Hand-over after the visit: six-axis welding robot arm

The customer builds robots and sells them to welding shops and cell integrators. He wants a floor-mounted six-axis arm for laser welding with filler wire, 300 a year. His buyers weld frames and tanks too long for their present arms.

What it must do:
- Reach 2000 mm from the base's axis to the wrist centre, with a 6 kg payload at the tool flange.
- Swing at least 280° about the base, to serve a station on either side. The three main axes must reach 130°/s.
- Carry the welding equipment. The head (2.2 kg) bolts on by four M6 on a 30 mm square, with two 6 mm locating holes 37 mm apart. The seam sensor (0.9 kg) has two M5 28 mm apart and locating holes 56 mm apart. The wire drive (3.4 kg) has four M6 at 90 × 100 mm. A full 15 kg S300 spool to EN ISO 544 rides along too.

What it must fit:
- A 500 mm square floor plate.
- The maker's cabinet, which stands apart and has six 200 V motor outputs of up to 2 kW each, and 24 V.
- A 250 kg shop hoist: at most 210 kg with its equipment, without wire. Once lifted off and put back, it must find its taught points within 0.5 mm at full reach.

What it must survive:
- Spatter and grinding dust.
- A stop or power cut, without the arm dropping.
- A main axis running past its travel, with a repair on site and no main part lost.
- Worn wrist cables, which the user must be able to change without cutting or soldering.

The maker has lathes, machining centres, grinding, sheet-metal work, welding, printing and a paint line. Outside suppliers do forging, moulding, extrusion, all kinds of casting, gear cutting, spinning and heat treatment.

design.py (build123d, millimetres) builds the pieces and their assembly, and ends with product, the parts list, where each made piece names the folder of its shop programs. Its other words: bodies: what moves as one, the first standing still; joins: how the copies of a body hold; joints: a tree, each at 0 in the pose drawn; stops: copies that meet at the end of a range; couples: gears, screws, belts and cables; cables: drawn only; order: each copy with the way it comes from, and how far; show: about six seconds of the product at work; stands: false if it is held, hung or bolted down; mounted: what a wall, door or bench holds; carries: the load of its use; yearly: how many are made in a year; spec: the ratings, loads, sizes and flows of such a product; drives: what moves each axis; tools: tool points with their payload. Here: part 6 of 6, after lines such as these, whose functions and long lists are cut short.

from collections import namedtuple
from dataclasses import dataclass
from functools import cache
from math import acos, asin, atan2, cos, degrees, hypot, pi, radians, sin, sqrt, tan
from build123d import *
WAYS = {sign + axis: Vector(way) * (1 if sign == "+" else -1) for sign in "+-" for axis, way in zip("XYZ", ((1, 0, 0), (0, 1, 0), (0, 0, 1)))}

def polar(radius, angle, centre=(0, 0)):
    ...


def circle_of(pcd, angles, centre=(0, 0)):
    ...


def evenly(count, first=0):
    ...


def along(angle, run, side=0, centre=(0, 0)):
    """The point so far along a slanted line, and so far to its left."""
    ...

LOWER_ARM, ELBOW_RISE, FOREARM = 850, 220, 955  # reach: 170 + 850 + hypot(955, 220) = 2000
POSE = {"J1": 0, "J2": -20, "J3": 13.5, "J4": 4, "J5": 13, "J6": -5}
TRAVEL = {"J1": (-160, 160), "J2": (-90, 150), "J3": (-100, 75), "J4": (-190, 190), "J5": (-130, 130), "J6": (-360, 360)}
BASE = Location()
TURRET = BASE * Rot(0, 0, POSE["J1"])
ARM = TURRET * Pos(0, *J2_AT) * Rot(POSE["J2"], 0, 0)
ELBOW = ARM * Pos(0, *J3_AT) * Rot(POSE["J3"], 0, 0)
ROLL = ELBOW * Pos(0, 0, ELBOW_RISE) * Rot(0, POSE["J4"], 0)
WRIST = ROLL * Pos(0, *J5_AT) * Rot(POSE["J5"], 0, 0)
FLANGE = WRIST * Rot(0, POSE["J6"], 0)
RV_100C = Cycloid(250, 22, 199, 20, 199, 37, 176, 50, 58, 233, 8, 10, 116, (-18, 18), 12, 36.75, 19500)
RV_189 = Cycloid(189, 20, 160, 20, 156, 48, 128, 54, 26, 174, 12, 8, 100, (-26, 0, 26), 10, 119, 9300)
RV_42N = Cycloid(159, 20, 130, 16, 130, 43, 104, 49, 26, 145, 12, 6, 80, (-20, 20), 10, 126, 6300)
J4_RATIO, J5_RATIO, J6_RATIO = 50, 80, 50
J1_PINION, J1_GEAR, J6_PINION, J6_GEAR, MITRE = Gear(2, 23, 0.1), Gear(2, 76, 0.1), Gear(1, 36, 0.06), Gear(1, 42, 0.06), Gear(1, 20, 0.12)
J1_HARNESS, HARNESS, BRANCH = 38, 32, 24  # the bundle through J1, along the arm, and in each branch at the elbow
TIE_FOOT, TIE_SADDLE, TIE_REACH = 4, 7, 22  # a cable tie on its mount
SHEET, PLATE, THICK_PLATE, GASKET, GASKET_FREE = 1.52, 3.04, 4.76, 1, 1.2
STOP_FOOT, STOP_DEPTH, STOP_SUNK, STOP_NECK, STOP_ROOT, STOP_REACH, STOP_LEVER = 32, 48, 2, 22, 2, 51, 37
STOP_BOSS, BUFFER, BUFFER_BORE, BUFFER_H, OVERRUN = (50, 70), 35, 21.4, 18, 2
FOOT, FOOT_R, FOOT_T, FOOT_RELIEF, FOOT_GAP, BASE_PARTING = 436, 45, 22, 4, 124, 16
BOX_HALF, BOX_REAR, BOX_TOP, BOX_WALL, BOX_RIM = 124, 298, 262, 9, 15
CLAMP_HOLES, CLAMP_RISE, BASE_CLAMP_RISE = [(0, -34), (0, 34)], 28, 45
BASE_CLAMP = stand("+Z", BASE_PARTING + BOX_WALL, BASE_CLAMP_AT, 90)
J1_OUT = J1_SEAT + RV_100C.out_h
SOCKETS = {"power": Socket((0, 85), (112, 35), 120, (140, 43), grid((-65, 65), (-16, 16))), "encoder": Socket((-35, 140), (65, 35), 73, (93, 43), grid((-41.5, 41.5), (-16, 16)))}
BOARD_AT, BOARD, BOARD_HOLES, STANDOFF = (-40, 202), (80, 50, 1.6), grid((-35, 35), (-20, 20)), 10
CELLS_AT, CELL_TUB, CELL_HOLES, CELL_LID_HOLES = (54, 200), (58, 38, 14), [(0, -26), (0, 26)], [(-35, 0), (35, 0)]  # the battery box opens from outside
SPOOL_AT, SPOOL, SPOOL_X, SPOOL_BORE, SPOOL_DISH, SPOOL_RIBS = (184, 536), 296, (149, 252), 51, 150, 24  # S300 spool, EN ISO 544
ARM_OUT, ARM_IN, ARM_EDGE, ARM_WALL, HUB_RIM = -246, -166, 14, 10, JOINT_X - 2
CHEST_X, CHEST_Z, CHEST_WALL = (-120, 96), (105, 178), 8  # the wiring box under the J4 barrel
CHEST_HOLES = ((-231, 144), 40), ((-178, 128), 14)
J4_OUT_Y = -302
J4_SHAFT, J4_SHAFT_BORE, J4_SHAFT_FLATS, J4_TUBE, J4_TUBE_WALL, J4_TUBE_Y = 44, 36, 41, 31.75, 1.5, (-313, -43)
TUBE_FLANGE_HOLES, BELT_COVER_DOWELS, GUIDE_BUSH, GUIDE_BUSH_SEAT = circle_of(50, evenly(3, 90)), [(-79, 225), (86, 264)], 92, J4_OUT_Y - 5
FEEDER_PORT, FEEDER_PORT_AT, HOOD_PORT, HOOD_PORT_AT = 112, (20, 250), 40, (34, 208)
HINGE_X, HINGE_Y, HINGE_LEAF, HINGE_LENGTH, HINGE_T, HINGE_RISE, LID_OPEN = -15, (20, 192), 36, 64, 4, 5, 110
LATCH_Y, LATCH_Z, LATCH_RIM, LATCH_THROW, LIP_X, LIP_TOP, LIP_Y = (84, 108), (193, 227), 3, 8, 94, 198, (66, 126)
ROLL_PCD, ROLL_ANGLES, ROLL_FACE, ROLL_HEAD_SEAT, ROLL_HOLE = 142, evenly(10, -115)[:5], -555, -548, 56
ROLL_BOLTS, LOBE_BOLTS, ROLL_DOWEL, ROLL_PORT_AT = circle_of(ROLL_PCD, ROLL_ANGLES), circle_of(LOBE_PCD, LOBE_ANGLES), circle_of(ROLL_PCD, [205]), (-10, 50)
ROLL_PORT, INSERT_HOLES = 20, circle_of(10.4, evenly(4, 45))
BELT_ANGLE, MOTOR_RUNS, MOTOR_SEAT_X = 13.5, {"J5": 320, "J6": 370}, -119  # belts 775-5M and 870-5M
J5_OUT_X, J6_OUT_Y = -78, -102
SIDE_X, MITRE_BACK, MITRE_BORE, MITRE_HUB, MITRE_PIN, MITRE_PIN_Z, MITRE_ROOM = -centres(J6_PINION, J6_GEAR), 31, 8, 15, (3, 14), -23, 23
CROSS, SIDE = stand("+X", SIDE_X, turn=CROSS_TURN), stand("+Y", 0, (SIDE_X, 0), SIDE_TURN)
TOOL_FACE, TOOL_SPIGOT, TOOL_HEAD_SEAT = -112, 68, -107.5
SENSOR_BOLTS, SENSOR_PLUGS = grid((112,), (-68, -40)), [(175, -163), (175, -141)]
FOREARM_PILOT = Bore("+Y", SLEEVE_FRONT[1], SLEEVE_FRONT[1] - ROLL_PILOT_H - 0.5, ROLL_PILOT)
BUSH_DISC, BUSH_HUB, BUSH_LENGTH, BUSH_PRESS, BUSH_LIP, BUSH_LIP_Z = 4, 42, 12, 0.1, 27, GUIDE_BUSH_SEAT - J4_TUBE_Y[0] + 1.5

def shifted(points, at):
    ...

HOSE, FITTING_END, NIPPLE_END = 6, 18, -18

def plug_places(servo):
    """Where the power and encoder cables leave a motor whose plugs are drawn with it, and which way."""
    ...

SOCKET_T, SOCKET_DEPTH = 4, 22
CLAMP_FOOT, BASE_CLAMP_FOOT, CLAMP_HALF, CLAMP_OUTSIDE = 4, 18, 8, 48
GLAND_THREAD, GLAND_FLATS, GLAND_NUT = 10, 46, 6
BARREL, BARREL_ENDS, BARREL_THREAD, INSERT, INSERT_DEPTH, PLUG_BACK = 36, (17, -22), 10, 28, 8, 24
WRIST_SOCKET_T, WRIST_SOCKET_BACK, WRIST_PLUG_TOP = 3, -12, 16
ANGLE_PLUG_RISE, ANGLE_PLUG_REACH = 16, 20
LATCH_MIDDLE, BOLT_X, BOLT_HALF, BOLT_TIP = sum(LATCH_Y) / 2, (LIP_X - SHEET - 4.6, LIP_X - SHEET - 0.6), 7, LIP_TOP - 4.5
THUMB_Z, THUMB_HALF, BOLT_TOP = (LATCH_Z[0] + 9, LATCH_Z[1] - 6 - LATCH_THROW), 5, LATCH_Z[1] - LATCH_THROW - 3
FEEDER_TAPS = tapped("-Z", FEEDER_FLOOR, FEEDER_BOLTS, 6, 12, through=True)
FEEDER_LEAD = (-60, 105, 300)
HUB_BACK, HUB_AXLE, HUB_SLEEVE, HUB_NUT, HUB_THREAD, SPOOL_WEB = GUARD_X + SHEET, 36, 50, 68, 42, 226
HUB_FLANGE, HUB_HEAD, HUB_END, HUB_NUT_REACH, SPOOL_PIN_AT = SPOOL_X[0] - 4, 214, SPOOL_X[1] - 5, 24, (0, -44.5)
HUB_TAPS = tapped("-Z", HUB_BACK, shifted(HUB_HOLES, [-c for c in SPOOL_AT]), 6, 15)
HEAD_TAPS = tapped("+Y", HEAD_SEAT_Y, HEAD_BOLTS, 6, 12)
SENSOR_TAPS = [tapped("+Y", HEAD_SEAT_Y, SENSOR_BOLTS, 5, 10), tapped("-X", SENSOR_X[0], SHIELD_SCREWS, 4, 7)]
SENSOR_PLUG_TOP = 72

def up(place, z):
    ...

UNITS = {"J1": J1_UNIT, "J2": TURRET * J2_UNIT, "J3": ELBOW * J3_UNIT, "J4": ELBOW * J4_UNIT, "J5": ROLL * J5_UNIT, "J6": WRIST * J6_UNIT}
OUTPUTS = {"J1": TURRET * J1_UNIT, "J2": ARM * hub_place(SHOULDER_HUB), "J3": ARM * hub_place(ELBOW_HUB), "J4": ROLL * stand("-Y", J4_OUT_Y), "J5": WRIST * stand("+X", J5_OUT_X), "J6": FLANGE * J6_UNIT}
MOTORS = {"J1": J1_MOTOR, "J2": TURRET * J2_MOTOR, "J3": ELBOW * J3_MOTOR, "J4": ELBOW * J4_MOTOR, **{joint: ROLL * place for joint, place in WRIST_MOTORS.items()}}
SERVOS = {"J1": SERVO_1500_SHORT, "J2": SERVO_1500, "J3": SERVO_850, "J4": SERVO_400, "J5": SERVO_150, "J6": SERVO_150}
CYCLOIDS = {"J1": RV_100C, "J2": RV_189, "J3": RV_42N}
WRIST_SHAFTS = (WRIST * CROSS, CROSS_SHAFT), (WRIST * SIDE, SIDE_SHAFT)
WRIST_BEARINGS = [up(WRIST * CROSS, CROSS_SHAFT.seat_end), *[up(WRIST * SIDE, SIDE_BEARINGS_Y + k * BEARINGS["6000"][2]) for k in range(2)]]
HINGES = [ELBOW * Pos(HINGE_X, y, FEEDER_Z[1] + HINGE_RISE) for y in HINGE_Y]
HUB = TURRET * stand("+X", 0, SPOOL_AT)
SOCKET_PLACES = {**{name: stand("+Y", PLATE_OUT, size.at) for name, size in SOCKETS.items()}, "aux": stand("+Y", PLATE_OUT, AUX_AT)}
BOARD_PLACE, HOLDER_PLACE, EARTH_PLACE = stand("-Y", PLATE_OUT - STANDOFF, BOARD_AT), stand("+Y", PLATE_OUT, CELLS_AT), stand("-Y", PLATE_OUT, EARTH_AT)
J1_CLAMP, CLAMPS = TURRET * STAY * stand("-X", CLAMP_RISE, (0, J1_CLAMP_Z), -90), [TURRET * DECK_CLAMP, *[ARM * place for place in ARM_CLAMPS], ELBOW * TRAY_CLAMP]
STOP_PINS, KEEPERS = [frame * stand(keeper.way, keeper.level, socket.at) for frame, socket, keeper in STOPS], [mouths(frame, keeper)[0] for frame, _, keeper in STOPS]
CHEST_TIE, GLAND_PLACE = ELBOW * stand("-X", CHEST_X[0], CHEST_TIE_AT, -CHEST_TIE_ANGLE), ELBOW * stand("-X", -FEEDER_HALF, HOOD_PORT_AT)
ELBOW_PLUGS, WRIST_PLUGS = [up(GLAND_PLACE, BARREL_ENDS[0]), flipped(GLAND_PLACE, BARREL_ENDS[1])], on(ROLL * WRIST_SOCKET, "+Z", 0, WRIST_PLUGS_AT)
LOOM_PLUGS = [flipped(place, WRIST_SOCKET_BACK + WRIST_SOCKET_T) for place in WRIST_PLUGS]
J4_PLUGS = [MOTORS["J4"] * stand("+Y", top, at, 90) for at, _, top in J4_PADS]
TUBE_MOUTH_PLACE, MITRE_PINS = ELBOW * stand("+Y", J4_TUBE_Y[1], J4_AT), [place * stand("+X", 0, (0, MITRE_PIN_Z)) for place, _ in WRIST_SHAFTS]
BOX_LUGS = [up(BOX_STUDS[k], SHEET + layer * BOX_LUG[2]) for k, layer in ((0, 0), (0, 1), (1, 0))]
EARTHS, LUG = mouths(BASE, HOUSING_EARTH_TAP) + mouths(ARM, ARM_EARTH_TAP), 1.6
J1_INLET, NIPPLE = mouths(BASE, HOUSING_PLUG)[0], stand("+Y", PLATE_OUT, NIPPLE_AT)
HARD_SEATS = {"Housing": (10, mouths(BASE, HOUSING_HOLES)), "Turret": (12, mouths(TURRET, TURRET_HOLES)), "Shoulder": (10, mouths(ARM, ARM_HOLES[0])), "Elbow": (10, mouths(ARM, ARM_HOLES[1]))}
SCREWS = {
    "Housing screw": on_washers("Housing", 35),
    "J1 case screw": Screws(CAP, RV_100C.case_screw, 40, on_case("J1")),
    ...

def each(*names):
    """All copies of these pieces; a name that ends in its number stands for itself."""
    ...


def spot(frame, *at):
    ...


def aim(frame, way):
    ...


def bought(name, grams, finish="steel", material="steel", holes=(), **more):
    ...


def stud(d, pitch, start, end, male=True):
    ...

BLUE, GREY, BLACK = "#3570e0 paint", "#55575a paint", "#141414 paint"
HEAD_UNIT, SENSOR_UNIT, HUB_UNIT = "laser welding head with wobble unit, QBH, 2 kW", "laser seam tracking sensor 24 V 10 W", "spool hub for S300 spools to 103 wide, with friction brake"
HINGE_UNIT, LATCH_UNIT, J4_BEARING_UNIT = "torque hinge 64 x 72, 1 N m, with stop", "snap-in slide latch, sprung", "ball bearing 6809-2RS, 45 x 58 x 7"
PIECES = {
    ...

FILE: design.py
    "Gland nut": bought("EMC lock nut M40x1.5, with teeth that cut through the coat", 22, "brass", "brass", threads=stud(HOOD_PORT, 1.5, 0, GLAND_NUT, False)),
    "Lead bush": bought("push-in cable grommet for a 40 mm hole", 2, "black rubber", "rubber EPDM"),
    "Tube bush": bought("push-in cable grommet for a 28.75 mm bore", 1, "black rubber", "rubber EPDM"),
    "Mouth bush": bought("push-in cable bush for a 56 mm hole", 3, "#3570e0 plastic", "PA6"),
    "Cable grommet": bought("slit sealing grommet 20 for four 6 mm cables", 3, "black rubber", "rubber NBR"),
    "Wire feeder": bought("four-roll wire drive with gear motor 24 V 80 W", 3400, BLACK, "aluminium", [FEEDER_TAPS]),
    "Hinge fixed leaf": bought(HINGE_UNIT, 60, "#2c2c2c paint", "zinc"),
    "Hinge moving leaf": bought(HINGE_UNIT, 55, "#2c2c2c paint", "zinc"),
    "Hood clinch nut": {"bought": "CLINCH M4"},
    "Lid clinch nut": {"bought": "CLINCH M4"},
    "Latch body": bought(LATCH_UNIT, 8, "black plastic", "ABS"),
    "Latch bolt": bought(LATCH_UNIT, 3, "black plastic", "ABS"),
    "Hub axle": bought(HUB_UNIT, 450, holes=[HUB_TAPS]),
    "Hub sleeve": bought(HUB_UNIT, 220, "#55575a plastic", "PA6", threads=stud(HUB_THREAD, 3, HUB_END, HUB_HEAD + 8, False)),
    "Hub nut": bought("screw cap for a spool hub, M42x3", 60, "#a4a6a8 plastic", "PA6", threads=stud(HUB_THREAD, 3, SPOOL_X[1], SPOOL_X[1] - HUB_NUT_REACH)),
    "Spool": bought("wire spool S300, EN ISO 544", 750, "#8e8f8c plastic", "PS"),
    "Laser head body": bought(HEAD_UNIT, 1550, "#ececec paint", "aluminium", [HEAD_TAPS]),
    "Laser head collimator": bought(HEAD_UNIT, 200, "#4a4c4e paint", "aluminium"),
    "Laser head fibre socket": bought(HEAD_UNIT, 220, "#d5d6e0 paint", "aluminium"),
    "Laser head dust plug": bought(HEAD_UNIT, 8, "#c8d43c plastic", "PP"),
    "Laser head knob": bought(HEAD_UNIT, 10, "#2c2c2c paint", "aluminium"),
    "Laser head drawer": bought(HEAD_UNIT, 70, "#24478f paint", "aluminium"),
    "Laser head nozzle": bought(HEAD_UNIT, 140, "#f2f0a8 paint", "brass"),
    "Seam sensor": bought(SENSOR_UNIT, 850, BLACK, "aluminium", SENSOR_TAPS),
    "Seam sensor vane": bought(SENSOR_UNIT, 8, "#b4b41e paint", "aluminium"),
    **{name: {"bought": f"{group.standard} M{group.d}x{group.length}", "finish": "blackened steel"} for name, group in SCREWS.items()},
}

LASER_HEAD = [name for name in PIECES if name.startswith("Laser head")]
BODIES = {
    "base": each("Base"),
    "J1 input": each("J1 reducer input", "J1 centre gear", "J1 gear screw"),
    "J1 rotor": each("J1 rotor", "J1 pinion", "J1 pinion washer", "J1 pinion screw"),
    "turret": each("Turret", "J1 reducer output", "Output dowel-1", "J1 cable tube", "Tube O-ring", "Vent O-ring", "Grease plug-3", "Grease plug-4", "Turret screw", "Turret washer", "Eyebolt",
                   "Harness clamp-1", "Clamp screw-1", "Clamp screw-2", "Harness bracket", "Harness bracket screw", "J1 clamp", "J1 clamp screw", "Way seal", "Window plug",
                   "Stop pin-2", "Buffer-2", "Keeper washer-2", "Keeper screw-2", "J2 reducer case", "J2 case O-ring", "J2 case screw",
                   "J2 motor", "Motor O-ring-2", "J2 motor screw", "Spool bracket", "Spool bracket screw", "Guard disc", "Guard band", "Hub axle", "Hub screw"),
    "spool": each("Hub sleeve", "Spool", "Hub nut"),
    "J2 rotor": each("J2 rotor", "J2 reducer input", "J2 input screw"),
    "lower arm": each("Lower arm", "J2 reducer output", "J3 reducer output", "Output dowel-2", "Output dowel-3", "Output O-ring", "Shoulder screw", "Elbow screw", "Grease plug-1", "Grease plug-2",
                      "Shoulder washer", "Elbow washer", "Arm cover", "Arm cover screw", "Harness clamp-2", "Harness clamp-3", *[f"Clamp screw-{k}" for k in range(3, 7)], "Earth lug-3", "Earth screw-2"),
    "elbow": each("Elbow casing", "J3 reducer case", "J3 case O-ring", "J3 case screw", "J3 motor", "Motor O-ring-3", "J3 motor screw", "J4 reducer case", "J4 case screw", "J4 bearing outer",
                  "J4 motor", "J4 motor plate", "J4 motor screw", "J4 plate washer", "J4 plate screw", "J4 belt", "J4 belt cover", "J4 cable tube", "Belt cover screw", "Feeder tray", "Tray screw",
                  "Feeder frame", "Feeder hood", "Elbow coupler", "Elbow plug", "Gland nut", "Wire feeder", "Feeder screw", "Hinge fixed leaf", "Hood clinch nut", "Hood hinge screw",
                  "Grease plug-5", "J4 retaining washer", "J4 retainer screw", "Branch tie", "Tie screw", "Lead bush", "Tube bush", "Stop pin-3", "Buffer-3", "J4 bay lid", "Bay lid screw", "Tray dowel",
                  "Keeper washer-3", "Keeper screw-3", "J4 power plug", "J4 encoder plug", "J4 tube flange", "Tube flange screw", "Cover dowel", "Harness clamp-4", "Tray clamp screw",
                  "Cover diamond pin", "Tray diamond pin", "Box earth stud-1", "Box earth lug-1", "Box earth lug-2", "Box earth nut-1"),
    "lid": each("Feeder lid", "Hinge moving leaf", "Lid clinch nut", "Lid hinge screw", "Latch body", "Box earth stud-2", "Box earth lug-3", "Box earth nut-2"),
    "latch": each("Latch bolt"),
    "J3 rotor": each("J3 rotor", "J3 reducer input", "J3 input screw"),
    "J4 input": each("J4 reducer input", "J4 drive shaft", "J4 bearing inner", "J4 snap ring"),
    "J4 rotor": each("J4 rotor", "J4 motor pulley", "J4 pulley screw"),
    "forearm": each("Forearm", "J4 reducer output", "Forearm sleeve", "Sleeve screw", "Forearm dowel", "Forearm screw", "Forearm gasket", "Forearm cover", "Forearm cover screw", "J5 reducer case",
                    "J5 case screw", "J5 motor", "J6 motor", "Wrist motor plate", "Wrist motor screw", "Wrist plate washer", "Wrist plate screw", "J5 belt", "J6 belt", "Cable grommet",
                    "Sleeve dowel", "Forearm front screw", "Mouth bush", "Wrist socket", "Wrist plug", "Loom plug", "Wrist socket screw", "J4 guide bush"),
    "J5 input": each("J5 reducer input", "J5 pulley", "J5 pulley screw", "Pulley bearing outer"),
    "J5 rotor": each("J5 rotor", "Wrist motor pulley-1", "Wrist pulley screw-1"),
    "J6 rotor": each("J6 rotor", "Wrist motor pulley-2", "Wrist pulley screw-2"),
    "wrist": each("Wrist housing", "J5 reducer output", "Wrist screw", "Wrist bearing outer-1", "Wrist bearing outer-2", "Wrist bearing outer-3", "Retaining washer", "Retainer screw", "J6 lip seal", "J6 cap",
                  "J6 cap screw", "J6 reducer case", "J6 input seal", "J6 case screw", "Wrist dowel", "Wrist grease plug"),
    "cross shaft": each("Cross shaft", "Mitre gear-1", "Mitre pin-1", "Wrist bearing inner-1", "Pulley bearing inner", "Key-1", "Bearing spacer", "J6 pulley", "Shaft end washer-1", "Shaft end screw-1"),
    "side shaft": each("Side shaft", "Mitre gear-2", "Mitre pin-2", "Wrist bearing inner-2", "Wrist bearing inner-3", "Key-2", "J6 pinion", "Shaft end washer-2", "Shaft end screw-2"),
    "J6 input": each("J6 reducer input", "J6 gear", "J6 gear screw"),
    "flange": each("Tool flange", "J6 reducer output", "Flange screw", "Tool dowel", "Head adaptor", "Adaptor screw", "Head bracket", "Bracket screw", *LASER_HEAD, "Head screw", "Seam sensor",
                   "Seam sensor vane", "Sensor screw", "Spatter shield", "Shield screw", "Bracket dowel", "Bracket diamond pin"),
}

PRESSED = {"Base-1": ["Housing dowel"], "J1 gear housing-1": ["J1 lip seal"], "Turret-1": ["Way seal"],
           **{f"{joint} reducer output-1": [f"Output dowel-{k + 1}"] for k, joint in enumerate(CYCLOIDS)}, **dict(zip(each("Stop pin"), ([copy] for copy in each("Buffer")))),
           "Connector plate-1": ["Earth stud", "Standoff"], "Elbow casing-1": ["J4 bearing outer", "Lead bush", "Cover dowel", "Cover diamond pin"], "J4 cable tube-1": ["Tube bush"], "J4 tube flange-1": ["J4 cable tube"],
           "Forearm-1": ["Cable grommet", "Mouth bush"], "J4 drive shaft-1": ["J4 bearing inner"], "Feeder tray-1": ["Tray dowel", "Tray diamond pin"], "Feeder hood-1": ["Hood clinch nut", "Box earth stud-1"],
           "Feeder lid-1": ["Lid clinch nut", "Box earth stud-2"], "Forearm sleeve-1": ["Forearm dowel", "Sleeve dowel", "J4 guide bush"], "J5 pulley-1": ["Pulley bearing outer"],
           "Cross shaft-1": ["Wrist bearing inner-1", "Pulley bearing inner", "Mitre pin-1"], "Side shaft-1": ["Wrist bearing inner-2", "Wrist bearing inner-3", "Mitre pin-2"],
           "Mitre gear-1": ["Mitre pin-1"], "Mitre gear-2": ["Mitre pin-2"], "Tool flange-1": ["Tool dowel"], "J6 reducer case-1": ["J6 input seal"],
           "Head bracket-1": ["Bracket dowel", "Bracket diamond pin"], "Wrist housing-1": ["Wrist bearing outer-1", "Wrist bearing outer-2", "Wrist bearing outer-3", "J6 lip seal", "Wrist dowel"]}
# The faces under the J6 cap, the J6 reducer's flange and the J6 gear, and on the J5 output, also get liquid sealant, which holds nothing and is no join
JOINS = [*[[copy, host, "press"] for host, names in PRESSED.items() for copy in each(*names)],
         ["Feeder hood-1", "Feeder frame-1", "weld"], ["Guard band-1", "Guard disc-1", "weld"],
         ["Window plug-1", "Turret-1", "snap"], ["Latch body-1", "Feeder lid-1", "snap"], ["J4 snap ring-1", "J4 drive shaft-1", "snap"], *[[cell, "Cell holder-1", "snap"] for cell in each("Cell")]]


def hinge(name, parent, frame, way, moves=None, **more):
    return {"name": name, "type": "hinge", "on": parent, "moves": moves or name, "at": spot(frame, 0, 0, 0), "axis": aim(frame, way), **more}


LINKS = {"J1": ("base", "turret", up(TURRET, J1_OUT), "+Z"), "J2": ("turret", "lower arm", ARM, "+X"), "J3": ("lower arm", "elbow", ELBOW, "+X"),
         "J4": ("elbow", "forearm", ROLL * Pos(0, J4_OUT_Y, 0), "+Y"), "J5": ("forearm", "wrist", WRIST, "+X"), "J6": ("wrist", "flange", WRIST * Pos(0, J6_OUT_Y, 0), "+Y")}
JOINTS = [
    *[hinge(joint, parent, frame, way, child, range=[end - POSE[joint] for end in TRAVEL[joint]]) for joint, (parent, child, frame, way) in LINKS.items()],
    hinge("J1 input", "base", UNITS["J1"], "+Z"),
    hinge("J1 rotor", "base", MOTORS["J1"], "+Z"),
    hinge("J2 rotor", "turret", MOTORS["J2"], "-Z"),
    hinge("J3 rotor", "elbow", MOTORS["J3"], "-Z"),
    hinge("J4 input", "elbow", UNITS["J4"], "-Z"),
    hinge("J4 rotor", "elbow", MOTORS["J4"], "+Z"),
    hinge("J5 input", "forearm", UNITS["J5"], "+Z"),
    hinge("J5 rotor", "forearm", MOTORS["J5"], "-Z"),
    hinge("J6 input", "wrist", UNITS["J6"], "-Z"),
    hinge("side shaft", "wrist", WRIST_BEARINGS[1], "+Z"),
    hinge("cross shaft", "wrist", WRIST_BEARINGS[0], "+Z"),
    hinge("J6 rotor", "forearm", MOTORS["J6"], "-Z"),
    hinge("spool", "turret", up(HUB, SPOOL_WEB), "+Z", holds_by=["Hub axle-1", "Hub sleeve-1"]),
    hinge("lid", "elbow", HINGES[0], "-Y", range=[0, LID_OPEN], after={"latch": LATCH_THROW}, holds_by=["Hinge fixed leaf-1", "Hinge moving leaf-1"]),
    {"name": "latch", "type": "slide", "on": "lid", "moves": "latch", "at": spot(ELBOW, BOLT_X[1], LATCH_MIDDLE, BOLT_TOP), "axis": aim(ELBOW, "+Z"), "range": [0, LATCH_THROW],
     "holds_by": ["Latch body-1", "Latch bolt-1"]},
]


def reducer(follows, joint, ratio):
    return {"follows": follows, "drive": joint, "ratio": ratio, "between": each(f"{joint} reducer input", f"{joint} reducer output"), "unit": True}


COUPLES = [
    reducer("J1 input", "J1", -RV_100C.ratio),
    {"follows": "J1 rotor", "drive": "J1 input", "ratio": -J1_GEAR.teeth / J1_PINION.teeth, "between": each("J1 pinion", "J1 centre gear")},
    reducer("J2 rotor", "J2", RV_189.ratio),
    reducer("J3 rotor", "J3", -RV_42N.ratio),
    reducer("J4 input", "J4", -J4_RATIO),
    {"follows": "J4 rotor", "drive": "J4 input", "between": each("J4 motor pulley", "J4 drive shaft"), "belt": "J4 belt-1"},
    reducer("J5 input", "J5", -J5_RATIO),
    {"follows": "J5 rotor", "drive": "J5 input", "between": each("Wrist motor pulley-1", "J5 pulley"), "belt": "J5 belt-1"},
    reducer("J6 input", "J6", -J6_RATIO),
    {"follows": "side shaft", "drive": "J6 input", "ratio": -J6_GEAR.teeth / J6_PINION.teeth, "between": each("J6 pinion", "J6 gear")},
    {"follows": "cross shaft", "drive": "side shaft", "ratio": -1, "between": ["Mitre gear-1", "Mitre gear-2"]},
    # The belt lies on the forearm, so the J6 motor also turns by the angle of J5, as "with" says under the drives
    {"follows": "J6 rotor", "drive": "cross shaft", "between": each("Wrist motor pulley-2", "J6 pulley"), "belt": "J6 belt-1"},
]
# Rated torque is the lower of the reducer's own and of motor x ratio x efficiency; the drives' current limits set the peaks.
#   J1 7.16 x 121 x 0.8 = 690, reducer 980; its bearing takes a tilt of 2450 N m, and J2's peak puts 2250 on it.
#   J2 9.55 x 119 x 0.85 = 965, reducer 784. Level and at full stretch the arm asks 810 with its head, and 930 with 6 kg more: the motor holds that,
#     and an hour there ages the reducer by (930 / 784)^3.3 = 1.8 hours.
#   J3 5.39 x 126 x 0.85 = 575, reducer 412.  J4 1.27 x 60 x 0.7 = 53, reducer 76.
#   The shielded input of J5's reducer drags with 0.1 N m; that of J6's, with its two lip seals and the gears, with 0.25:
#   J5 (0.48 x 30 / 24 - 0.1) x 80 x 0.75 = 30, reducer 34.  J6 (0.48 x 28 / 24 x 42 / 36 x 0.9 - 0.25) x 50 x 0.75 = 12.7, reducer 25; at 520 degrees a second its motor runs at 5900 rpm.
RATINGS = {"J1": (690, 1225, 168), "J2": (784, 1960, 148), "J3": (412, 1029, 148), "J4": (53, 120, 300), "J5": (30, 67, 240), "J6": (12.5, 36, 520)}  # N m rated and peak, degrees a second


FRAMES = {"base": BASE, "turret": TURRET, "lower arm": ARM, "elbow": ELBOW, "forearm": ROLL, "flange": FLANGE}
Stop = namedtuple("Stop", "body at way")


def stop(body, at, way, frame=None):
    frame = frame or FRAMES[body]
    return Stop(body, Vector(spot(frame, *at)), Vector(aim(frame, way)).normalized())


def laid(route, slot):
    """One cable of a bundle: at its slot beside the route, and without twist."""
    side, way, stops = Vector(slot).rotate(Axis.X, 90), WAYS["-Y"], []
    for here in route:
        turn = way.cross(here.way)
        side = side.rotate(Axis((0, 0, 0), turn), way.get_angle(here.way)) if turn.length > 1e-6 else side
        way = here.way
        stops.append(here._replace(at=here.at + side))
    return stops


def bundled(*stretches):
    """A cable that has another slot in each stretch of its route."""
    route, stops = [here for stretch, _ in stretches for here in stretch], []
    for stretch, slot in stretches:
        stops += laid(route, slot)[len(stops) : len(stops) + len(stretch)]
    return stops


def in_clamp(body, place, rise=CLAMP_RISE, way=1):
    return [stop(body, (way * end, 0, rise), (way, 0, 0), place) for end in (-CLAMP_HALF, CLAMP_HALF)]


# The harness is clamped on both sides of J1, J2 and J3. It is of robot cable for 360 degrees a metre: at J1 it twists over the 460 mm between two clamps, which makes 350.
# J2 and J3 each roll a free loop of about 620 mm on the outer side of the arm. Over the whole range these keep a radius of 100 or more, which is 3.1 diameters of the bundle
# and 9 of the J3 motor's cable in its middle, and stay 10 clear of the castings. In the open the harness wears a spatter-proof sleeve. For that radius the J3 loop stands out beside the elbow
POWER_CABLES, THIN_CABLE, FLYING_LEAD, EARTH_CABLE = {"J1": 12, "J2": 12, "J3": 11}, 6, 5, 4
RING_PCD, RING_OFF, J2_SLOTS, EARTH_SLOT = 21, (0, 5.5), [(0, -13), (-10, -10)], 270  # ten thin cables and the earth wire lie round the J3 motor's; through J1, J2's two lie beside them
RING_ANGLES = [EARTH_SLOT + 27 + 34 * k for k in range(10)]
CHEST_CABLES = (7, 8, 9)
BOX_CABLES = [k for k in range(len(RING_ANGLES)) if k not in CHEST_CABLES]
CORE = [*circle_of(12.4, evenly(6)), (0, 0)]  # the seven cables in the feeder box
COIL, COIL_TURNS, COIL_Y = 38, 8, (-372, -486)  # the sensor's cables are retractile in the sleeve
CLAMPED_Z, J1_BEND, SERVICE_Y, SERVICE_BEND = BASE_PARTING + BOX_WALL + BASE_CLAMP_RISE, 114, 250, 42
# In the connector box every cable makes a loop, so that the plate can be held 150 off the base to wire it.
SERVICE_LOOP = [stop("base", (-2 * SERVICE_BEND - 4, SERVICE_Y, CLAMPED_Z + SERVICE_BEND + 4), "-Z"), stop("base", (-SERVICE_BEND, SERVICE_Y, CLAMPED_Z), "+X")]
UP_J1 = [*in_clamp("base", BASE_CLAMP, BASE_CLAMP_RISE, -1), stop("base", (0, J1_BEND, CLAMPED_Z), "-Y"), stop("base", (0, 0, CLAMPED_Z + J1_BEND), "+Z"), *in_clamp("turret", J1_CLAMP)]
OVER_THE_DECK = [stop("turret", (-46, 6, 451), (-1, 0.14, 0)), stop("turret", (-91, 16, 420), (-0.36, 0.14, -0.92)), stop("turret", (-107, 24, 378), (-0.34, 0.18, -0.92))]
J2_LOOP = [*in_clamp("turret", CLAMPS[0]), stop("turret", (-332, 26, 349), (-0.74, -0.63, 0.23)), stop("turret", (-361, -96, 417), (0.43, -0.73, 0.54)),
           stop("lower arm", (-276, 18, 121), (0.16, 0.16, 0.98)), *in_clamp("lower arm", CLAMPS[1])]
ARM_RUN = [stop("lower arm", (ARM_OUT - CLAMP_RISE, *at), (0, *polar(1, angle))) for at, angle in (((22, 190), 82), ((52, 280), 66), ((112, 460), 86))]
J3_LOOP = [*in_clamp("lower arm", CLAMPS[2]), stop("lower arm", (-318, -17, 758), (-0.75, -0.38, 0.53)), stop("elbow", (-360, -18, 112), (0.5, 0.36, 0.78)), *in_clamp("elbow", CLAMPS[3])]
TO_THE_ARM, UP_THE_ARM = [*OVER_THE_DECK, *J2_LOOP, ARM_RUN[0]], [*ARM_RUN[1:], *J3_LOOP]
CHEST_BRANCH = [stop("elbow", (-139, -37, 181), (0, -1, -0.42)), stop("elbow", (TIE_REACH, 0, TIE_SADDLE + BRANCH / 2), "+X", CHEST_TIE), stop("elbow", (CHEST_X[0] + 4, -174, 141), (0.6, -0.8, -0.08))]
BOX_BRANCH = [stop("elbow", (0, 0, PLUG_BACK), "-Z", ELBOW_PLUGS[0])]
OUT_OF_PLUG = stop("elbow", (0, 0, PLUG_BACK), "+Z", ELBOW_PLUGS[1])
THROUGH_J4 = [OUT_OF_PLUG, stop("elbow", (0, J4_TUBE_Y[1] + 8, ELBOW_RISE), "-Y"), stop("elbow", (0, GUIDE_BUSH_SEAT - BUSH_LENGTH, ELBOW_RISE), "-Y")]


def arched(name, at, d, route):
    """From the back of a socket up and over, into a route that begins downward."""
    start, bend = stop("base", (*at, -SOCKET_DEPTH), "-Z", SOCKET_PLACES[name]), 3.4 * d
    rising, falling = start.at + (0, -bend, bend), route[0].at
    span = Vector(falling.X - rising.X, falling.Y - rising.Y)
    top = (rising + falling) / 2
    top.Z = max(rising.Z, falling.Z) + min(span.length / 2, 50)
    level = [route[0]._replace(at=Vector(falling.X, falling.Y, rising.Z))] * (rising.Z > falling.Z + 15)
    return [start, Stop("base", rising, WAYS["+Z"]), Stop("base", top, span.normalized()), *level, *route]


def from_socket(name, at, d, slot, *stretches):
    return arched(name, at, d, laid(SERVICE_LOOP[::-1], slot)[::-1] + bundled((UP_J1, slot), *stretches))


def in_ring(name, at, d, angle, *stretches):
    """Along the harness; a cable without an angle lies in the middle."""
    slot = (0, 0) if angle is None else polar(RING_PCD / 2, angle)
    return from_socket(name, at, d, shifted([slot], RING_OFF)[0], (TO_THE_ARM, slot), *[(UP_THE_ARM, slot)] * bool(stretches), *stretches)


def on_socket(joint, k):
    """Where a motor's power (k = 0) or encoder cable leaves the back of its socket; the thick ones lie in the lower row."""
    n = int(joint[1]) - 1
    return list(SOCKETS)[k], ((22 - 16 * (n % 3), 7 - 18 * (n // 3)), (27 - 9 * (n % 3), 7 - 14 * (n // 3)))[k], THIN_CABLE if k else POWER_CABLES.get(joint, THIN_CABLE)


def at_motor(joint, k):
    if joint == "J4":
        return stop("elbow", (ANGLE_PLUG_REACH, 0, ANGLE_PLUG_RISE), "-X", J4_PLUGS[k])
    at, way = plug_places(SERVOS[joint])[k]
    return stop({"J1": "base", "J2": "turret", "J3": "elbow"}.get(joint, "forearm"), at, tuple(-c for c in way), MOTORS[joint])


def to_the_coupler(name, at, d, n):
    slot = polar(6.2, RING_ANGLES[BOX_CABLES[0]] + 60 * n) if n < 6 else (0, 0)
    return in_ring(name, at, d, RING_ANGLES[BOX_CABLES[n]], (BOX_BRANCH, slot))


def motor_route(joint, k):
    """From the base's socket to the motor; k is 0 for the power and brake cable and 1 for the encoder's."""
    s, source = 1 - 2 * k, on_socket(joint, k)
    if joint == "J1":
        x = (98, -62)[k]
        return arched(*source, [stop("base", (x, 228 - 14 * k, 118), "-Z"), stop("base", (x - 10 * s, 186, 76), (-0.1 * s, -1, 0)), stop("base", (102 * s, 50, 125), (0, -1, 0.4)),
                                stop("base", (60 * s, -11, 155), (-s, -0.3, 0))])
    if joint == "J2":
        return [*from_socket(*source, J2_SLOTS[k]), stop("turret", (-12 * k, -66 - 30 * k, 451 - 11 * k), (0.05, -1, 0.1 - 0.1 * k))]
    middle, n = RING_ANGLES[CHEST_CABLES[1]], k + (joint == "J4") * 2 - 1
    chest = in_ring(*source, *((None, (CHEST_BRANCH, polar(-4, middle))) if n < 0 else (RING_ANGLES[CHEST_CABLES[n]], (CHEST_BRANCH, polar(7.5, middle + 50 * (n - 1))))))
    if joint == "J3":
        down = [stop("elbow", (-52, -178 + 10 * k, 146), (1, 0.6, 0)), stop("elbow", (0 + 4 * k, -118 + 12 * k, 109), (0.4, 0.4, -0.8))]
        return [*chest, *down, *[stop("elbow", (78, -84, 76), (1, 0.3, -0.2))] * k]
    (y, z), _ = CHEST_HOLES[0]
    return [*chest, stop("elbow", (0, y + 10 - 5 * s, 130), (1, -0.25, 0)), stop("elbow", (CHEST_X[1], y - 8, z - 6 * s + 2), "+X"), *[stop("elbow", (138, -205, 152), (0.15, 1, 0.45))] * (1 - k)]


WRIST_LEADS = [(joint, k) for joint in MOTOR_RUNS for k in (1, 0)]  # in the order of the wrist's plugs


def wrist_route(n):
    """From the coupler, past the coil, to a plug in the back of the wrist's socket."""
    x, z = shifted(INSERT_HOLES, ROLL_PORT_AT)[(3, 0, 2, 1)[n]]
    return [*laid(THROUGH_J4, CORE[n]), *[stop("forearm", (x + 3, y, z - 17), "-Y") for y in (COIL_Y[0] - 4, COIL_Y[1] + 2)], stop("forearm", (x, FOREARM_PILOT.floor + 4, z), "-Y"), stop("forearm", (x, -556, z), "-Y"),
            stop("forearm", (-50, -616 + 8 * n, 48), (-1, -0.4, -0.8)), stop("forearm", (0, 0, WRIST_PLUG_TOP), "-Z", LOOM_PLUGS[n])]


def flying_lead(n):
    """A wrist motor's own lead comes out under the socket and turns back into it, where a hand reaches it with the cover off."""
    motor, plug, turn = at_motor(*WRIST_LEADS[n]), WRIST_PLUGS[n], 3 * FLYING_LEAD
    return [motor._replace(way=-motor.way), stop("forearm", (5.5, -8, -34), (0, 1, 0.4), plug), stop("forearm", (0, 2 * turn, 0), "+Z", plug), stop("forearm", (0, 2 * turn, WRIST_PLUG_TOP), "+Z", plug),
            stop("forearm", (0, turn, WRIST_PLUG_TOP + turn), "-Y", plug), stop("forearm", (0, 0, WRIST_PLUG_TOP), "-Z", plug)]


def sensor_route(k):
    """The coil pays out 400 mm and draws them back; a full turn of J6 takes 260."""
    pitch, start = (COIL_Y[1] - COIL_Y[0]) / COIL_TURNS, 270 + 180 * k
    turns = [(polar(COIL / 2, start + 90 * step), polar(pi * COIL, start + 90 * step + 90), COIL_Y[0] + pitch * step / 4) for step in range(4 * COIL_TURNS + 1)]
    coil = [stop("forearm", (x, y, z), (u, pitch, v)) for (x, z), (u, v), y in turns]
    tails = [stop("forearm", (x, y, z), (u, -1, v)) for y, angle, out in ((COIL_Y[0] + 23, start - 65, 0.75), (COIL_Y[1] - 30, start + 80, -0.9))
             for (x, z), (u, v) in [(polar(COIL / 2 - 4, angle), along(angle, out, 0.25))]]
    arc = [stop("forearm", (3 + 6 * k, ROLL_FACE, 10), (0.05, -1, 0.15)), stop("forearm", (30 + 6 * k, -741 + 4 * k, 45), (0.28, -1, 0.18)), stop("forearm", (112 + 6 * k, -995 + 6 * k, 85), (0.38, -1, 0.1))]
    return [*laid(THROUGH_J4, CORE[4 + k]), tails[0], *coil, tails[1], *arc, stop("flange", (*SENSOR_PLUGS[k], SENSOR_PLUG_TOP), "-Z")]


def earth_routes():
    """From the base's stud to the power socket, the gear housing and the arm; from the arm to the coupler; and from there to the feeder box and its lid."""
    slot, lug = polar(RING_PCD / 2, EARTH_SLOT), THICK_PLATE + 2
    to_the_arm = in_ring("aux", (0, 0), EARTH_CABLE, EARTH_SLOT)[2:]
    onward = bundled((UP_J1 + TO_THE_ARM + UP_THE_ARM, slot), (BOX_BRANCH, polar(9.5, EARTH_SLOT)))[len(UP_J1 + TO_THE_ARM) :]
    return [[stop("base", (-6, 0, lug), (-0.5, 0, 1), EARTH_PLACE), stop("base", (76, 266, 100), "-Y"), stop("base", (60, 249, 93), (-1, 0, -0.4)), stop("base", (44, 266, 85), "+Y"), stop("base", (44, 0, -SOCKET_DEPTH), "+Z", SOCKET_PLACES["power"])],
            [stop("base", (0, -6, lug), (0, -0.4, 1), EARTH_PLACE), stop("base", (76, 240, 64), "-Y"), stop("base", (72, 140, 64), "-Y"), stop("base", (130, 10, 76), (0.2, -1, 0.5)),
             stop("base", (116, 10, 150), (-0.4, 0.7, 0.5)), stop("base", (0, 6, 2), (0, -1, -0.5), EARTHS[0])],
            [stop("base", (0, 6, lug), (0, 0.6, 1), EARTH_PLACE), stop("base", (84, 262, 150), "+Z"), *to_the_arm, stop("lower arm", (-4, 4, 2), (1, -1, -0.5), EARTHS[1])],
            [stop("lower arm", (-4, -4, 2), (-1, -1, 0.5), EARTHS[1]), *onward],
            [OUT_OF_PLUG, stop("elbow", (-30, 40, 230), "+Z"), stop("elbow", (-56, 48, 256), (-1, 0, 0.2)), stop("elbow", (0, -5, 1), (0, 0.4, -1), BOX_LUGS[0])],
            [stop("elbow", (0, 5, 1), (0, 1, 0.3), BOX_LUGS[1]), stop("elbow", (-62, 56, 338), (1, 0.1, 0.6)), stop("elbow", (-24, 62, 330), (1, 0.1, -0.2)), stop("lid", (10, 68, 356), (0.3, 0, 1), ELBOW),
             stop("lid", (-5, 0, 1), (0.7, 0, -1), BOX_LUGS[2])]]


def cable(d, stops, finish="black rubber"):
    return {"d": d, "finish": finish, "through": [[here.body, [round(c, 2) for c in here.at], [round(c, 4) for c in here.way]] for here in stops]}


BOARD_INPUT, BOARD_OUTPUT, EARTH_WIRE, SLEEVING = (28, 0), (-4, -17), "#9cc11c plastic", "#1c1c1c plastic"

# ---------------------------------------------------------------- order of assembly


def put(frame, way, travel, *names):
    return {"put": [name if name.startswith("@") else copy for name in names for copy in each(name)], "from": aim(frame, way), "travel": travel}


def first(*names):
    return {"put": each(*names)}


def screw(name, *copies):
    """Screws go in along their own axes."""
    group = SCREWS[name]
    return {**put(group.places[copies[0] - 1 if copies else 0], "+Z", group.length + 2, name), **({"put": [f"{name}-{k}" for k in copies]} if copies else {})}


def group(name, *steps):
    return {"group": name, "steps": list(steps)}


def stretched(*names):
    """O-rings are stretched over what they sit on."""
    return {"put": each(*names), "in_place": "opened"}


def unit(joint):
    return [f"{joint} reducer {part}" for part in ("case", "output", "input")]


def cycloid_drive(joint, k):
    """The reducer goes in from the arm's side, the motor from the other."""
    return [put(UNITS[joint], "+Z", 130, f"@{joint} reducer"), screw(f"{joint} case screw"), put(MOTORS[joint], "-Z", 12, f"Grease plug-{k + 2}"),
            put(MOTORS[joint], "-Z", 200, f"@{joint} servo"), screw(f"{joint} motor screw"),
            {**screw(f"{joint} input screw"), "travel": 130}, put(OUTPUTS[joint], "+Z", 12, f"Output dowel-{k}"), put(OUTPUTS[joint], "+Z", 5, f"Output O-ring-{k - 1}")]


def stop_pin(k):
    place = STOP_PINS[k - 1]
    return [put(place, "+Z", STOP_DEPTH + 22, f"Stop pin-{k}"), put(place, "+Z", 25, f"Keeper washer-{k}"), screw("Keeper screw", k), put(place, "+Z", BUFFER_H + 2, f"Buffer-{k}")]


def washed(name):
    return [put(HARD_SEATS[name][1][0], "+Z", 8, f"{name} washer"), screw(f"{name} screw")]


def wrist_drive(joint, k):
    """The motor goes in at the near end of its slots, and takes its belt before the next pulley is there."""
    pair = 2 * k - 1, 2 * k
    return [wrist_servo(joint, k), put(ROLL, "-X", 155, f"@{joint} servo"), put(ROLL, "-X", 5, *[f"Wrist plate washer-{n}" for n in pair]), screw("Wrist plate screw", *pair),
            {"put": [f"{joint} belt-1"], "in_place": "wound"}]


def wrist_servo(joint, k):
    return group(f"{joint} servo", first(f"{joint} motor", f"{joint} rotor"), put(MOTORS[joint], "+Z", 30, f"Wrist motor plate-{k}"), screw("Wrist motor screw", 2 * k - 1, 2 * k),
                 put(MOTORS[joint], "+Z", 30, f"Wrist motor pulley-{k}"), screw("Wrist pulley screw", k))


def shaft_set(name, k, *bearings):
    place = WRIST_SHAFTS[k - 1][0]
    return group(name, first(name.capitalize()), *[put(place, "+Z", 35, f"Wrist bearing inner-{n}", f"Wrist bearing outer-{n}") for n in bearings], put(place, "+Z", 20, f"Mitre gear-{k}"),
                 put(MITRE_PINS[k - 1], "+Z", MITRE_HUB + 2, f"Mitre pin-{k}"), *[put(place, "+X", 5, "Key-2")] * (k == 2))


# The belts are not wound: each is slipped over the end of its pulleys that has no rim, and tensioned by sliding the motor
# The harness ends at the elbow's coupler; it is laid into its clamps and plugged once the feeder box is on, and the covers follow. Cables have no step
# The wrist's loom begins at the coupler, and goes in from the rear with all its plugs on while the forearm is still off: through the J4 tube (26 in its bush) go the two sensor
# plugs (19), then the four loom plugs (10). These pass the forearm's port (20), the slit grommet closes round their cables, and they are plugged into the wrist's socket before it is
# screwed down. The loom's elbow plug later passes the feeder box's port (112). A worn loom comes out the same way, uncut.
ORDER = [
    *[group(f"{joint} servo", first(f"{joint} motor", f"{joint} rotor"), put(MOTORS[joint], "+Z", 45, f"Motor O-ring-{k}")) for joint, k in (("J2", 2), ("J3", 3))],
    *[group(f"{joint} reducer", first(*unit(joint)), stretched(f"{joint} case O-ring")) for joint in ("J2", "J3")],
    group("J1 reducer", first(*unit("J1")), put(BASE, "+Z", 12, "Output dowel-1"), stretched("J1 case O-ring"), put(BASE, "-Z", 20, "J1 centre gear"), screw("J1 gear screw")),
    group("J1 servo", first("J1 motor", "J1 rotor"), put(BASE, "+Z", 45, "Motor O-ring-1"), put(BASE, "+Z", 35, "J1 pinion"), put(BASE, "+Z", 5, "J1 pinion washer"), screw("J1 pinion screw")),
    group("J1 drive", first("J1 gear housing"), put(BASE, "+Z", 65, "J1 lip seal"), put(BASE, "+Z", 55, "@J1 reducer"), screw("J1 case screw"), put(BASE, "-Z", 50, "@J1 servo"),
          screw("J1 motor screw"), put(BASE, "-Z", 12, "Hose fitting"), *stop_pin(1), put(BASE, "-Z", 10, "Earth lug-2"), screw("Earth screw", 1)),

    group("J1 tube", first("J1 cable tube"), stretched("Tube O-ring")),
    first("Base"),
    {"put": ["Base clamp-1"], "path": [[0, 0, 22], [0, 110, 0]]},
    screw("Base clamp screw"),
    put(BASE, "+Z", 30, "Housing dowel"),
    put(BASE, "+Z", 280, "@J1 drive"),
    *washed("Housing"),
    put(BASE, "+Z", 135, "@J1 tube"),
    put(BASE, "+Z", 5, "Vent O-ring"),
    group("turret", first("Turret"), *stop_pin(2)),
    put(BASE, "+Z", 70, "@turret"),
    *washed("Turret"),
    put(BASE, "+Z", 20, "Eyebolt", "Harness clamp-1", "Way seal", "Window plug", "Grease plug-3"),
    screw("Clamp screw", 1, 2),
    group("J1 clamp", first("Harness bracket"), put(J1_CLAMP, "+Z", 10, "J1 clamp"), screw("J1 clamp screw")),
    put(BASE, "+Z", 20, "@J1 clamp"),
    screw("Harness bracket screw"),
    *cycloid_drive("J2", 2),
    put(ARM, "-X", 70, "Lower arm"),
    *washed("Shoulder"),
    put(ARM, "-X", 10, "Arm cover"),
    screw("Arm cover screw"),
    group("J4 shaft", first("J4 drive shaft"), put(ELBOW, "-Y", 190, "J4 bearing inner", "J4 bearing outer"), put(ELBOW, "-Y", 180, "J4 snap ring")),
    group("J4 servo", first("J4 motor", "J4 rotor"), put(ELBOW, "+Y", 35, "J4 motor plate"), screw("J4 motor screw"), put(ELBOW, "+Y", 30, "J4 motor pulley"), screw("J4 pulley screw")),
    group("J4 tube", first("J4 tube flange"), put(ELBOW, "-Y", 15, "J4 cable tube"), put(ELBOW, "+Y", 10, "Tube bush")),
    group("J4 cover", first("J4 belt cover"), put(ELBOW, "-Y", 10, "@J4 tube"), screw("Tube flange screw")),
    group("elbow", first("Elbow casing"), *stop_pin(3), *cycloid_drive("J3", 3), put(ELBOW, "-Y", 35, *unit("J4")), screw("J4 case screw"), put(ELBOW, "+Y", 225, "@J4 shaft"),
          *[{"put": [f"J4 retaining washer-{k + 1}"], "path": [aim(ELBOW, (10 * side, 0, 0)), aim(ELBOW, (0, 40, 0))]} for k, side in enumerate((1, -1))], screw("J4 retainer screw"),
          put(ELBOW, "+X", 10, "Lead bush"), put(ELBOW, "-X", 10, "Branch tie"), screw("Tie screw"), put(ELBOW, "+Y", 10, "Cover dowel", "Cover diamond pin"), put(ELBOW, "+Y", 200, "@J4 servo"),
          put(ELBOW, "+Y", 5, "J4 plate washer"), screw("J4 plate screw"), {"put": ["J4 belt-1"], "in_place": "wound"}, put(ELBOW, "+Y", 280, "@J4 cover"), screw("Belt cover screw"),
          put(ELBOW, "+Y", 10, "J4 bay lid"), screw("Bay lid screw"), put(ELBOW, "-Z", 10, "J4 power plug", "J4 encoder plug")),
    put(ARM, "+X", 70, "@elbow"),
    *washed("Elbow"),
    put(ARM, "-X", 12, "Grease plug-1", "Grease plug-2"),
    put(ARM, "-X", 10, "Harness clamp-2", "Harness clamp-3", "Earth lug-3"),
    screw("Clamp screw", 3, 4, 5, 6),
    screw("Earth screw", 2),
    group("sleeve", first("Forearm sleeve"), put(ROLL, "+Y", 50, "Sleeve dowel", "J4 guide bush"), put(ROLL, "-Y", 12, "Forearm dowel")),
    put(ROLL, "-Y", 40, "@sleeve"),
    {**screw("Sleeve screw"), "travel": 245},
    group("forearm", first("Forearm"), put(ROLL, "+Y", 20, "Cable grommet"), put(ROLL, "-Y", 10, "Mouth bush"), put(ROLL, "-X", 65, "Wrist socket", "Wrist plug", "Loom plug"),
          screw("Wrist socket screw")),
    put(ROLL, "-Y", 20, "@forearm"),
    screw("Forearm front screw"),
    screw("Forearm screw"),
    put(ROLL, "-X", 80, *unit("J5")),
    screw("J5 case screw"),
    shaft_set("cross shaft", 1, 1),
    shaft_set("side shaft", 2, 2, 3),
    group("J6 reducer", first("J6 cap"), put(WRIST, "+Y", 45, *unit("J6")), screw("J6 case screw"), put(WRIST, "+Y", 16, "J6 input seal"), put(WRIST, "+Y", 10, "J6 gear"), screw("J6 gear screw")),
    group("tool flange", first("Tool flange"), put(WRIST, "-Y", 18, "Tool dowel")),
    group("wrist", first("Wrist housing"), put(WRIST, "-X", 16, "Wrist dowel"), put(WRIST, "-X", 50, "@cross shaft"), put(WRIST, "-Y", 70, "@side shaft"), put(WRIST, "-Y", 25, "Retaining washer"), screw("Retainer screw"),
          put(WRIST, "-Y", 20, "J6 pinion"),
          put(WRIST, "-Y", 10, "Shaft end washer-2"), screw("Shaft end screw", 2), put(WRIST, "-Y", 25, "J6 lip seal"), put(WRIST, "-Y", 30, "@J6 reducer"), screw("J6 cap screw"),
          put(WRIST, "-Z", 14, "Wrist grease plug"), put(WRIST, "-Y", 10, "@tool flange"), screw("Flange screw")),
    put(WRIST, "+X", 80, "@wrist"),
    screw("Wrist screw"),
    group("J5 pulley", first("J5 pulley"), put(ROLL, "-X", 8, "Pulley bearing inner", "Pulley bearing outer")),
    put(ROLL, "-X", 40, "@J5 pulley"),
    screw("J5 pulley screw"),
    *wrist_drive("J5", 1),
    put(ROLL, "-X", 18, "Bearing spacer"),
    put(WRIST * CROSS, "+X", 5, "Key-1"),
    put(ROLL, "-X", 18, "J6 pulley"),
    put(ROLL, "-X", 5, "Shaft end washer-1"),
    screw("Shaft end screw", 1),
    *wrist_drive("J6", 2),
    group("tray", first("Feeder tray"), put(ELBOW, "+Z", 16, "Tray dowel", "Tray diamond pin", "Harness clamp-4"), screw("Tray clamp screw")),
    put(ELBOW, "+Y", 20, "@tray"),
    screw("Tray screw"),
    group("hood", first("Feeder hood"), put(ELBOW, "-Z", 5, "Hood clinch nut"), put(ELBOW, "-X", 12, "Box earth stud-1")),
    group("feeder box", first("Feeder frame"), put(ELBOW, "-X", 90, "@hood")),
    put(ELBOW, "+Z", 30, "@feeder box"),
    {"put": ["Wire feeder-1"], "path": [aim(ELBOW, (0, 0, 30)), aim(ELBOW, (200, 0, 0))]},
    screw("Feeder screw"),
    put(ELBOW, "-X", 25, "Elbow coupler"),
    put(ELBOW, "+X", 25, "Gland nut"),
    *[put(ELBOW, "+X", 10, copy) for copy in ("Box earth lug-1", "Box earth lug-2", "Box earth nut-1")],
    *[put(place, "+Z", BARREL_THREAD + 2, f"Elbow plug-{k + 1}") for k, place in enumerate(ELBOW_PLUGS)],
    put(ROLL, "-X", 10, "Forearm gasket"),
    put(ROLL, "-X", 15, "Forearm cover"),
    screw("Forearm cover screw"),
    group("connector plate", first("Connector plate"), put(BASE, "+Y", 18, "Earth stud", "Standoff"), put(BASE, "+Y", 30, "Power socket", "Bulkhead socket", "Round socket", "Grease nipple", "Cell holder"),
          screw("Socket screw"), screw("Round socket screw"), screw("Holder screw"), put(BASE, "-Y", 15, "Earth lug-1", "Battery board"), put(BASE, "-Y", 15, "Earth nut"), screw("Board screw")),
    put(BASE, "+Y", 10, "Connector gasket"),
    put(BASE, "+Y", 30, "@connector plate"),
    screw("Connector plate screw"),
    put(BASE, "+Y", 22, "Cell"),
    put(BASE, "+Y", 10, "Cell lid"),
    screw("Cell lid screw"),
    put(BASE, "-Z", 10, "Base cover"),
    screw("Base cover screw"),
    group("lid", first("Feeder lid"), put(ELBOW, "-Z", 5, "Lid clinch nut"), put(ELBOW, "+X", 15, "Latch body", "Latch bolt"), put(ELBOW, "+Z", 12, "Box earth stud-2"),
          *[put(ELBOW, "-Z", 10, copy) for copy in ("Box earth lug-3", "Box earth nut-2")]),
    put(ELBOW, "+Z", 220, "@lid"),
    *[put(ELBOW, "+Z", 10, f"Hinge fixed leaf-{k}", f"Hinge moving leaf-{k}") for k in (1, 2)],
    screw("Hood hinge screw"),
    screw("Lid hinge screw"),
    group("guard", first("Guard disc"), put(TURRET, "+X", 10, "Guard band")),
    group("spool holder", first("Spool bracket"), put(TURRET, "+X", 20, "@guard"), put(TURRET, "+X", 20, "Hub axle", "Hub sleeve"), screw("Hub screw")),
    put(TURRET, "+X", 30, "@spool holder"),
    screw("Spool bracket screw"),
    put(TURRET, "+X", 125, "Spool"),
    put(TURRET, "+X", 30, "Hub nut"),
    put(FLANGE, "-Y", 22, "Head adaptor"),
    screw("Adaptor screw"),
    group("bracket", first("Head bracket"), put(FLANGE, "-Y", 16, "Bracket dowel"), put(FLANGE, "+Y", 16, "Bracket diamond pin-1"), put(FLANGE, "-Y", 16, "Bracket diamond pin-2", "Bracket diamond pin-3")),
    put(FLANGE, "-Y", 10, "@bracket"),
    screw("Bracket screw"),
    put(FLANGE, "-Y", 20, *LASER_HEAD),
    screw("Head screw"),
    group("sensor", first("Seam sensor", "Seam sensor vane"), put(FLANGE, "-X", 25, "Spatter shield"), screw("Shield screw")),
    put(FLANGE, "-Y", 20, "@sensor"),
    screw("Sensor screw"),
]

product = {
    "name": "Six-axis welding robot",
    "yearly": 300,
    "pieces": PIECES,
    "bodies": BODIES,
    "joins": JOINS,
    "joints": JOINTS,
    "couples": COUPLES,
    "stops": [{"joint": "lid", "at": 0, "between": ["Feeder lid-1", "Feeder frame-1"]}, {"joint": "lid", "at": LID_OPEN, "between": ["Hinge moving leaf-1", "Hinge fixed leaf-1"]},
              *[{"joint": "latch", "at": end, "between": ["Latch bolt-1", "Latch body-1"]} for end in (0, LATCH_THROW)]],
    "drives": [{"joint": joint, "by": each(f"{joint} motor", f"{joint} rotor"), "rated": rated, "peak": peak, "speed": speed, "brake": True, **({"with": "J5"} if joint == "J6" else {})}
               for joint, (rated, peak, speed) in RATINGS.items()],
    "tools": [{"on": "Tool flange-1", "at": spot(FLANGE, 0, TOOL_FACE, 0), "payload_kg": 6}],
    # Rails, all from the cabinet, which stands apart on 220 V. Its stop buttons cut the six drives and drop the brake relays.
    #   Drive outputs, 200 V three-phase, each with its own fuse: J1, J2 11 A (peak 27 A) on 2.5 mm2 and J3 7 A (17 A) on 1.5 mm2, through the 40 A pins of the power socket;
    #     J4 2.8 A (8 A) on 0.5 mm2 and J5, J6 1.4 A (4.2 A) on 0.34 mm2, through nine of its 10 A pins.
    #   Brakes, 24 V from one relay each: J1 to J3 0.5 A, J4 to J6 0.3 A, through twelve more. Phases, brake pair and earth share each motor's power cable.
    #   Encoders, 5 V 0.15 A each and RS-485, from their drives: one shielded cable each, from the smaller bulkhead socket.
    #   Encoder back-up, 3.6 V 0.3 mA, from the two cells through the battery board into the encoder cables.
    #   Wire feeder, 24 V 3.5 A from its own output; seam sensor, 24 V 0.4 A and Ethernet: from the round socket.
    #   The cables of J5, J6, the sensor and the feeder are parted at the elbow's coupler (36 of its 41 poles), and those of J5 and J6 again at the wrist's socket.
    #   Earth: from the power socket to the stud, and on to the gear housing and the lower arm; from there through the coupler's earth contact to the studs of the feeder box and its lid.
    #     The motors' earth cores bond turret, elbow and forearm. The faces under the lugs, and those of the tray on the elbow and under the box, are masked when they are coated.
    # The laser's fibre, the head's water, gas and control leads and the wire's conduit come with the laser source, and are fitted in its guarded cell.
    "cables": [
        *[cable(on_socket(joint, k)[2], [*motor_route(joint, k), at_motor(joint, k)]) for joint in ("J1", "J2", "J3", "J4") for k in range(2)],
        *[cable(THIN_CABLE, to_the_coupler(*on_socket(*lead), n)) for n, lead in enumerate(WRIST_LEADS)],
        *[cable(THIN_CABLE, to_the_coupler("aux", polar(4, angle), THIN_CABLE, 4 + k)) for k, angle in enumerate(evenly(3))],
        *[cable(THIN_CABLE, wrist_route(n)) for n in range(len(WRIST_LEADS))],
        *[cable(FLYING_LEAD, flying_lead(n)) for n in range(len(WRIST_LEADS))],
        *[cable(THIN_CABLE, sensor_route(k)) for k in range(2)],
        cable(THIN_CABLE, [OUT_OF_PLUG, stop("elbow", (-24, 38, 240), (0, 0.2, 1)), stop("elbow", FEEDER_LEAD, "+Y")]),
        cable(3, [stop("base", (-20, 0, -CELL_TUB[2]), "-Z", HOLDER_PLACE), stop("base", (BOARD_INPUT[0] + 22, 0, BOARD[2] + 28), "-X", BOARD_PLACE), stop("base", (*BOARD_INPUT, BOARD[2] + 7), "-Z", BOARD_PLACE)],
              "red plastic"),
        cable(4, [stop("base", (*BOARD_OUTPUT, BOARD[2] + 7), "+Z", BOARD_PLACE), stop("base", (-52, 255, 162), "-Z"), stop("base", (-22, 0, -SOCKET_DEPTH), "+Z", SOCKET_PLACES["encoder"])]),
        *[cable(EARTH_CABLE, route, EARTH_WIRE) for route in earth_routes()],
        cable(HOSE, [stop("base", (0, 0, NIPPLE_END), "-Z", NIPPLE), stop("base", (-80, 150, 54), "-Y"), stop("base", (-122, 10, 60), (0.1, -1, 0.2)), stop("base", (-80, -30, 92), (0.5, 0.3, 0.8)),
                     stop("base", (0, 0, FITTING_END), "-Z", J1_INLET)], "black plastic"),
        *[cable(HARNESS, loop, SLEEVING) for loop in (J2_LOOP + ARM_RUN[:1], UP_THE_ARM)],
        *[cable(BRANCH, [J3_LOOP[-1], *branch], SLEEVING) for branch in (CHEST_BRANCH, BOX_BRANCH)],
    ],
    "order": ORDER,
    "show": [
        {"move": {"J1": -40, "J2": 15, "J3": -60, "J4": -35, "J5": 30, "J6": 35}, "seconds": 1.2},
        {"move": {"J1": -25, "J2": 55, "J3": -22, "J4": -4, "J5": -34, "J6": 20}, "seconds": 1.1},
        {"move": {"J1": 25, "J2": 55, "J3": -22, "J4": -4, "J5": -34, "J6": -10}, "seconds": 2, "steady": True},
        {"move": {"J1": 40, "J2": 10, "J3": 30, "J4": 40, "J5": -55, "J6": -40}, "seconds": 1},
        {"move": {"J1": 0, "J2": 0, "J3": 0, "J4": 0, "J5": 0, "J6": 0}, "seconds": 1},
    ],
    "carries": [{"on": ["Spool-1"], "newtons": 150}],  # 15 kg of wire
    "stands": False,
    "mounted": ["Base-1"],
    "spec": {"grams": 170000 + 18000},
}
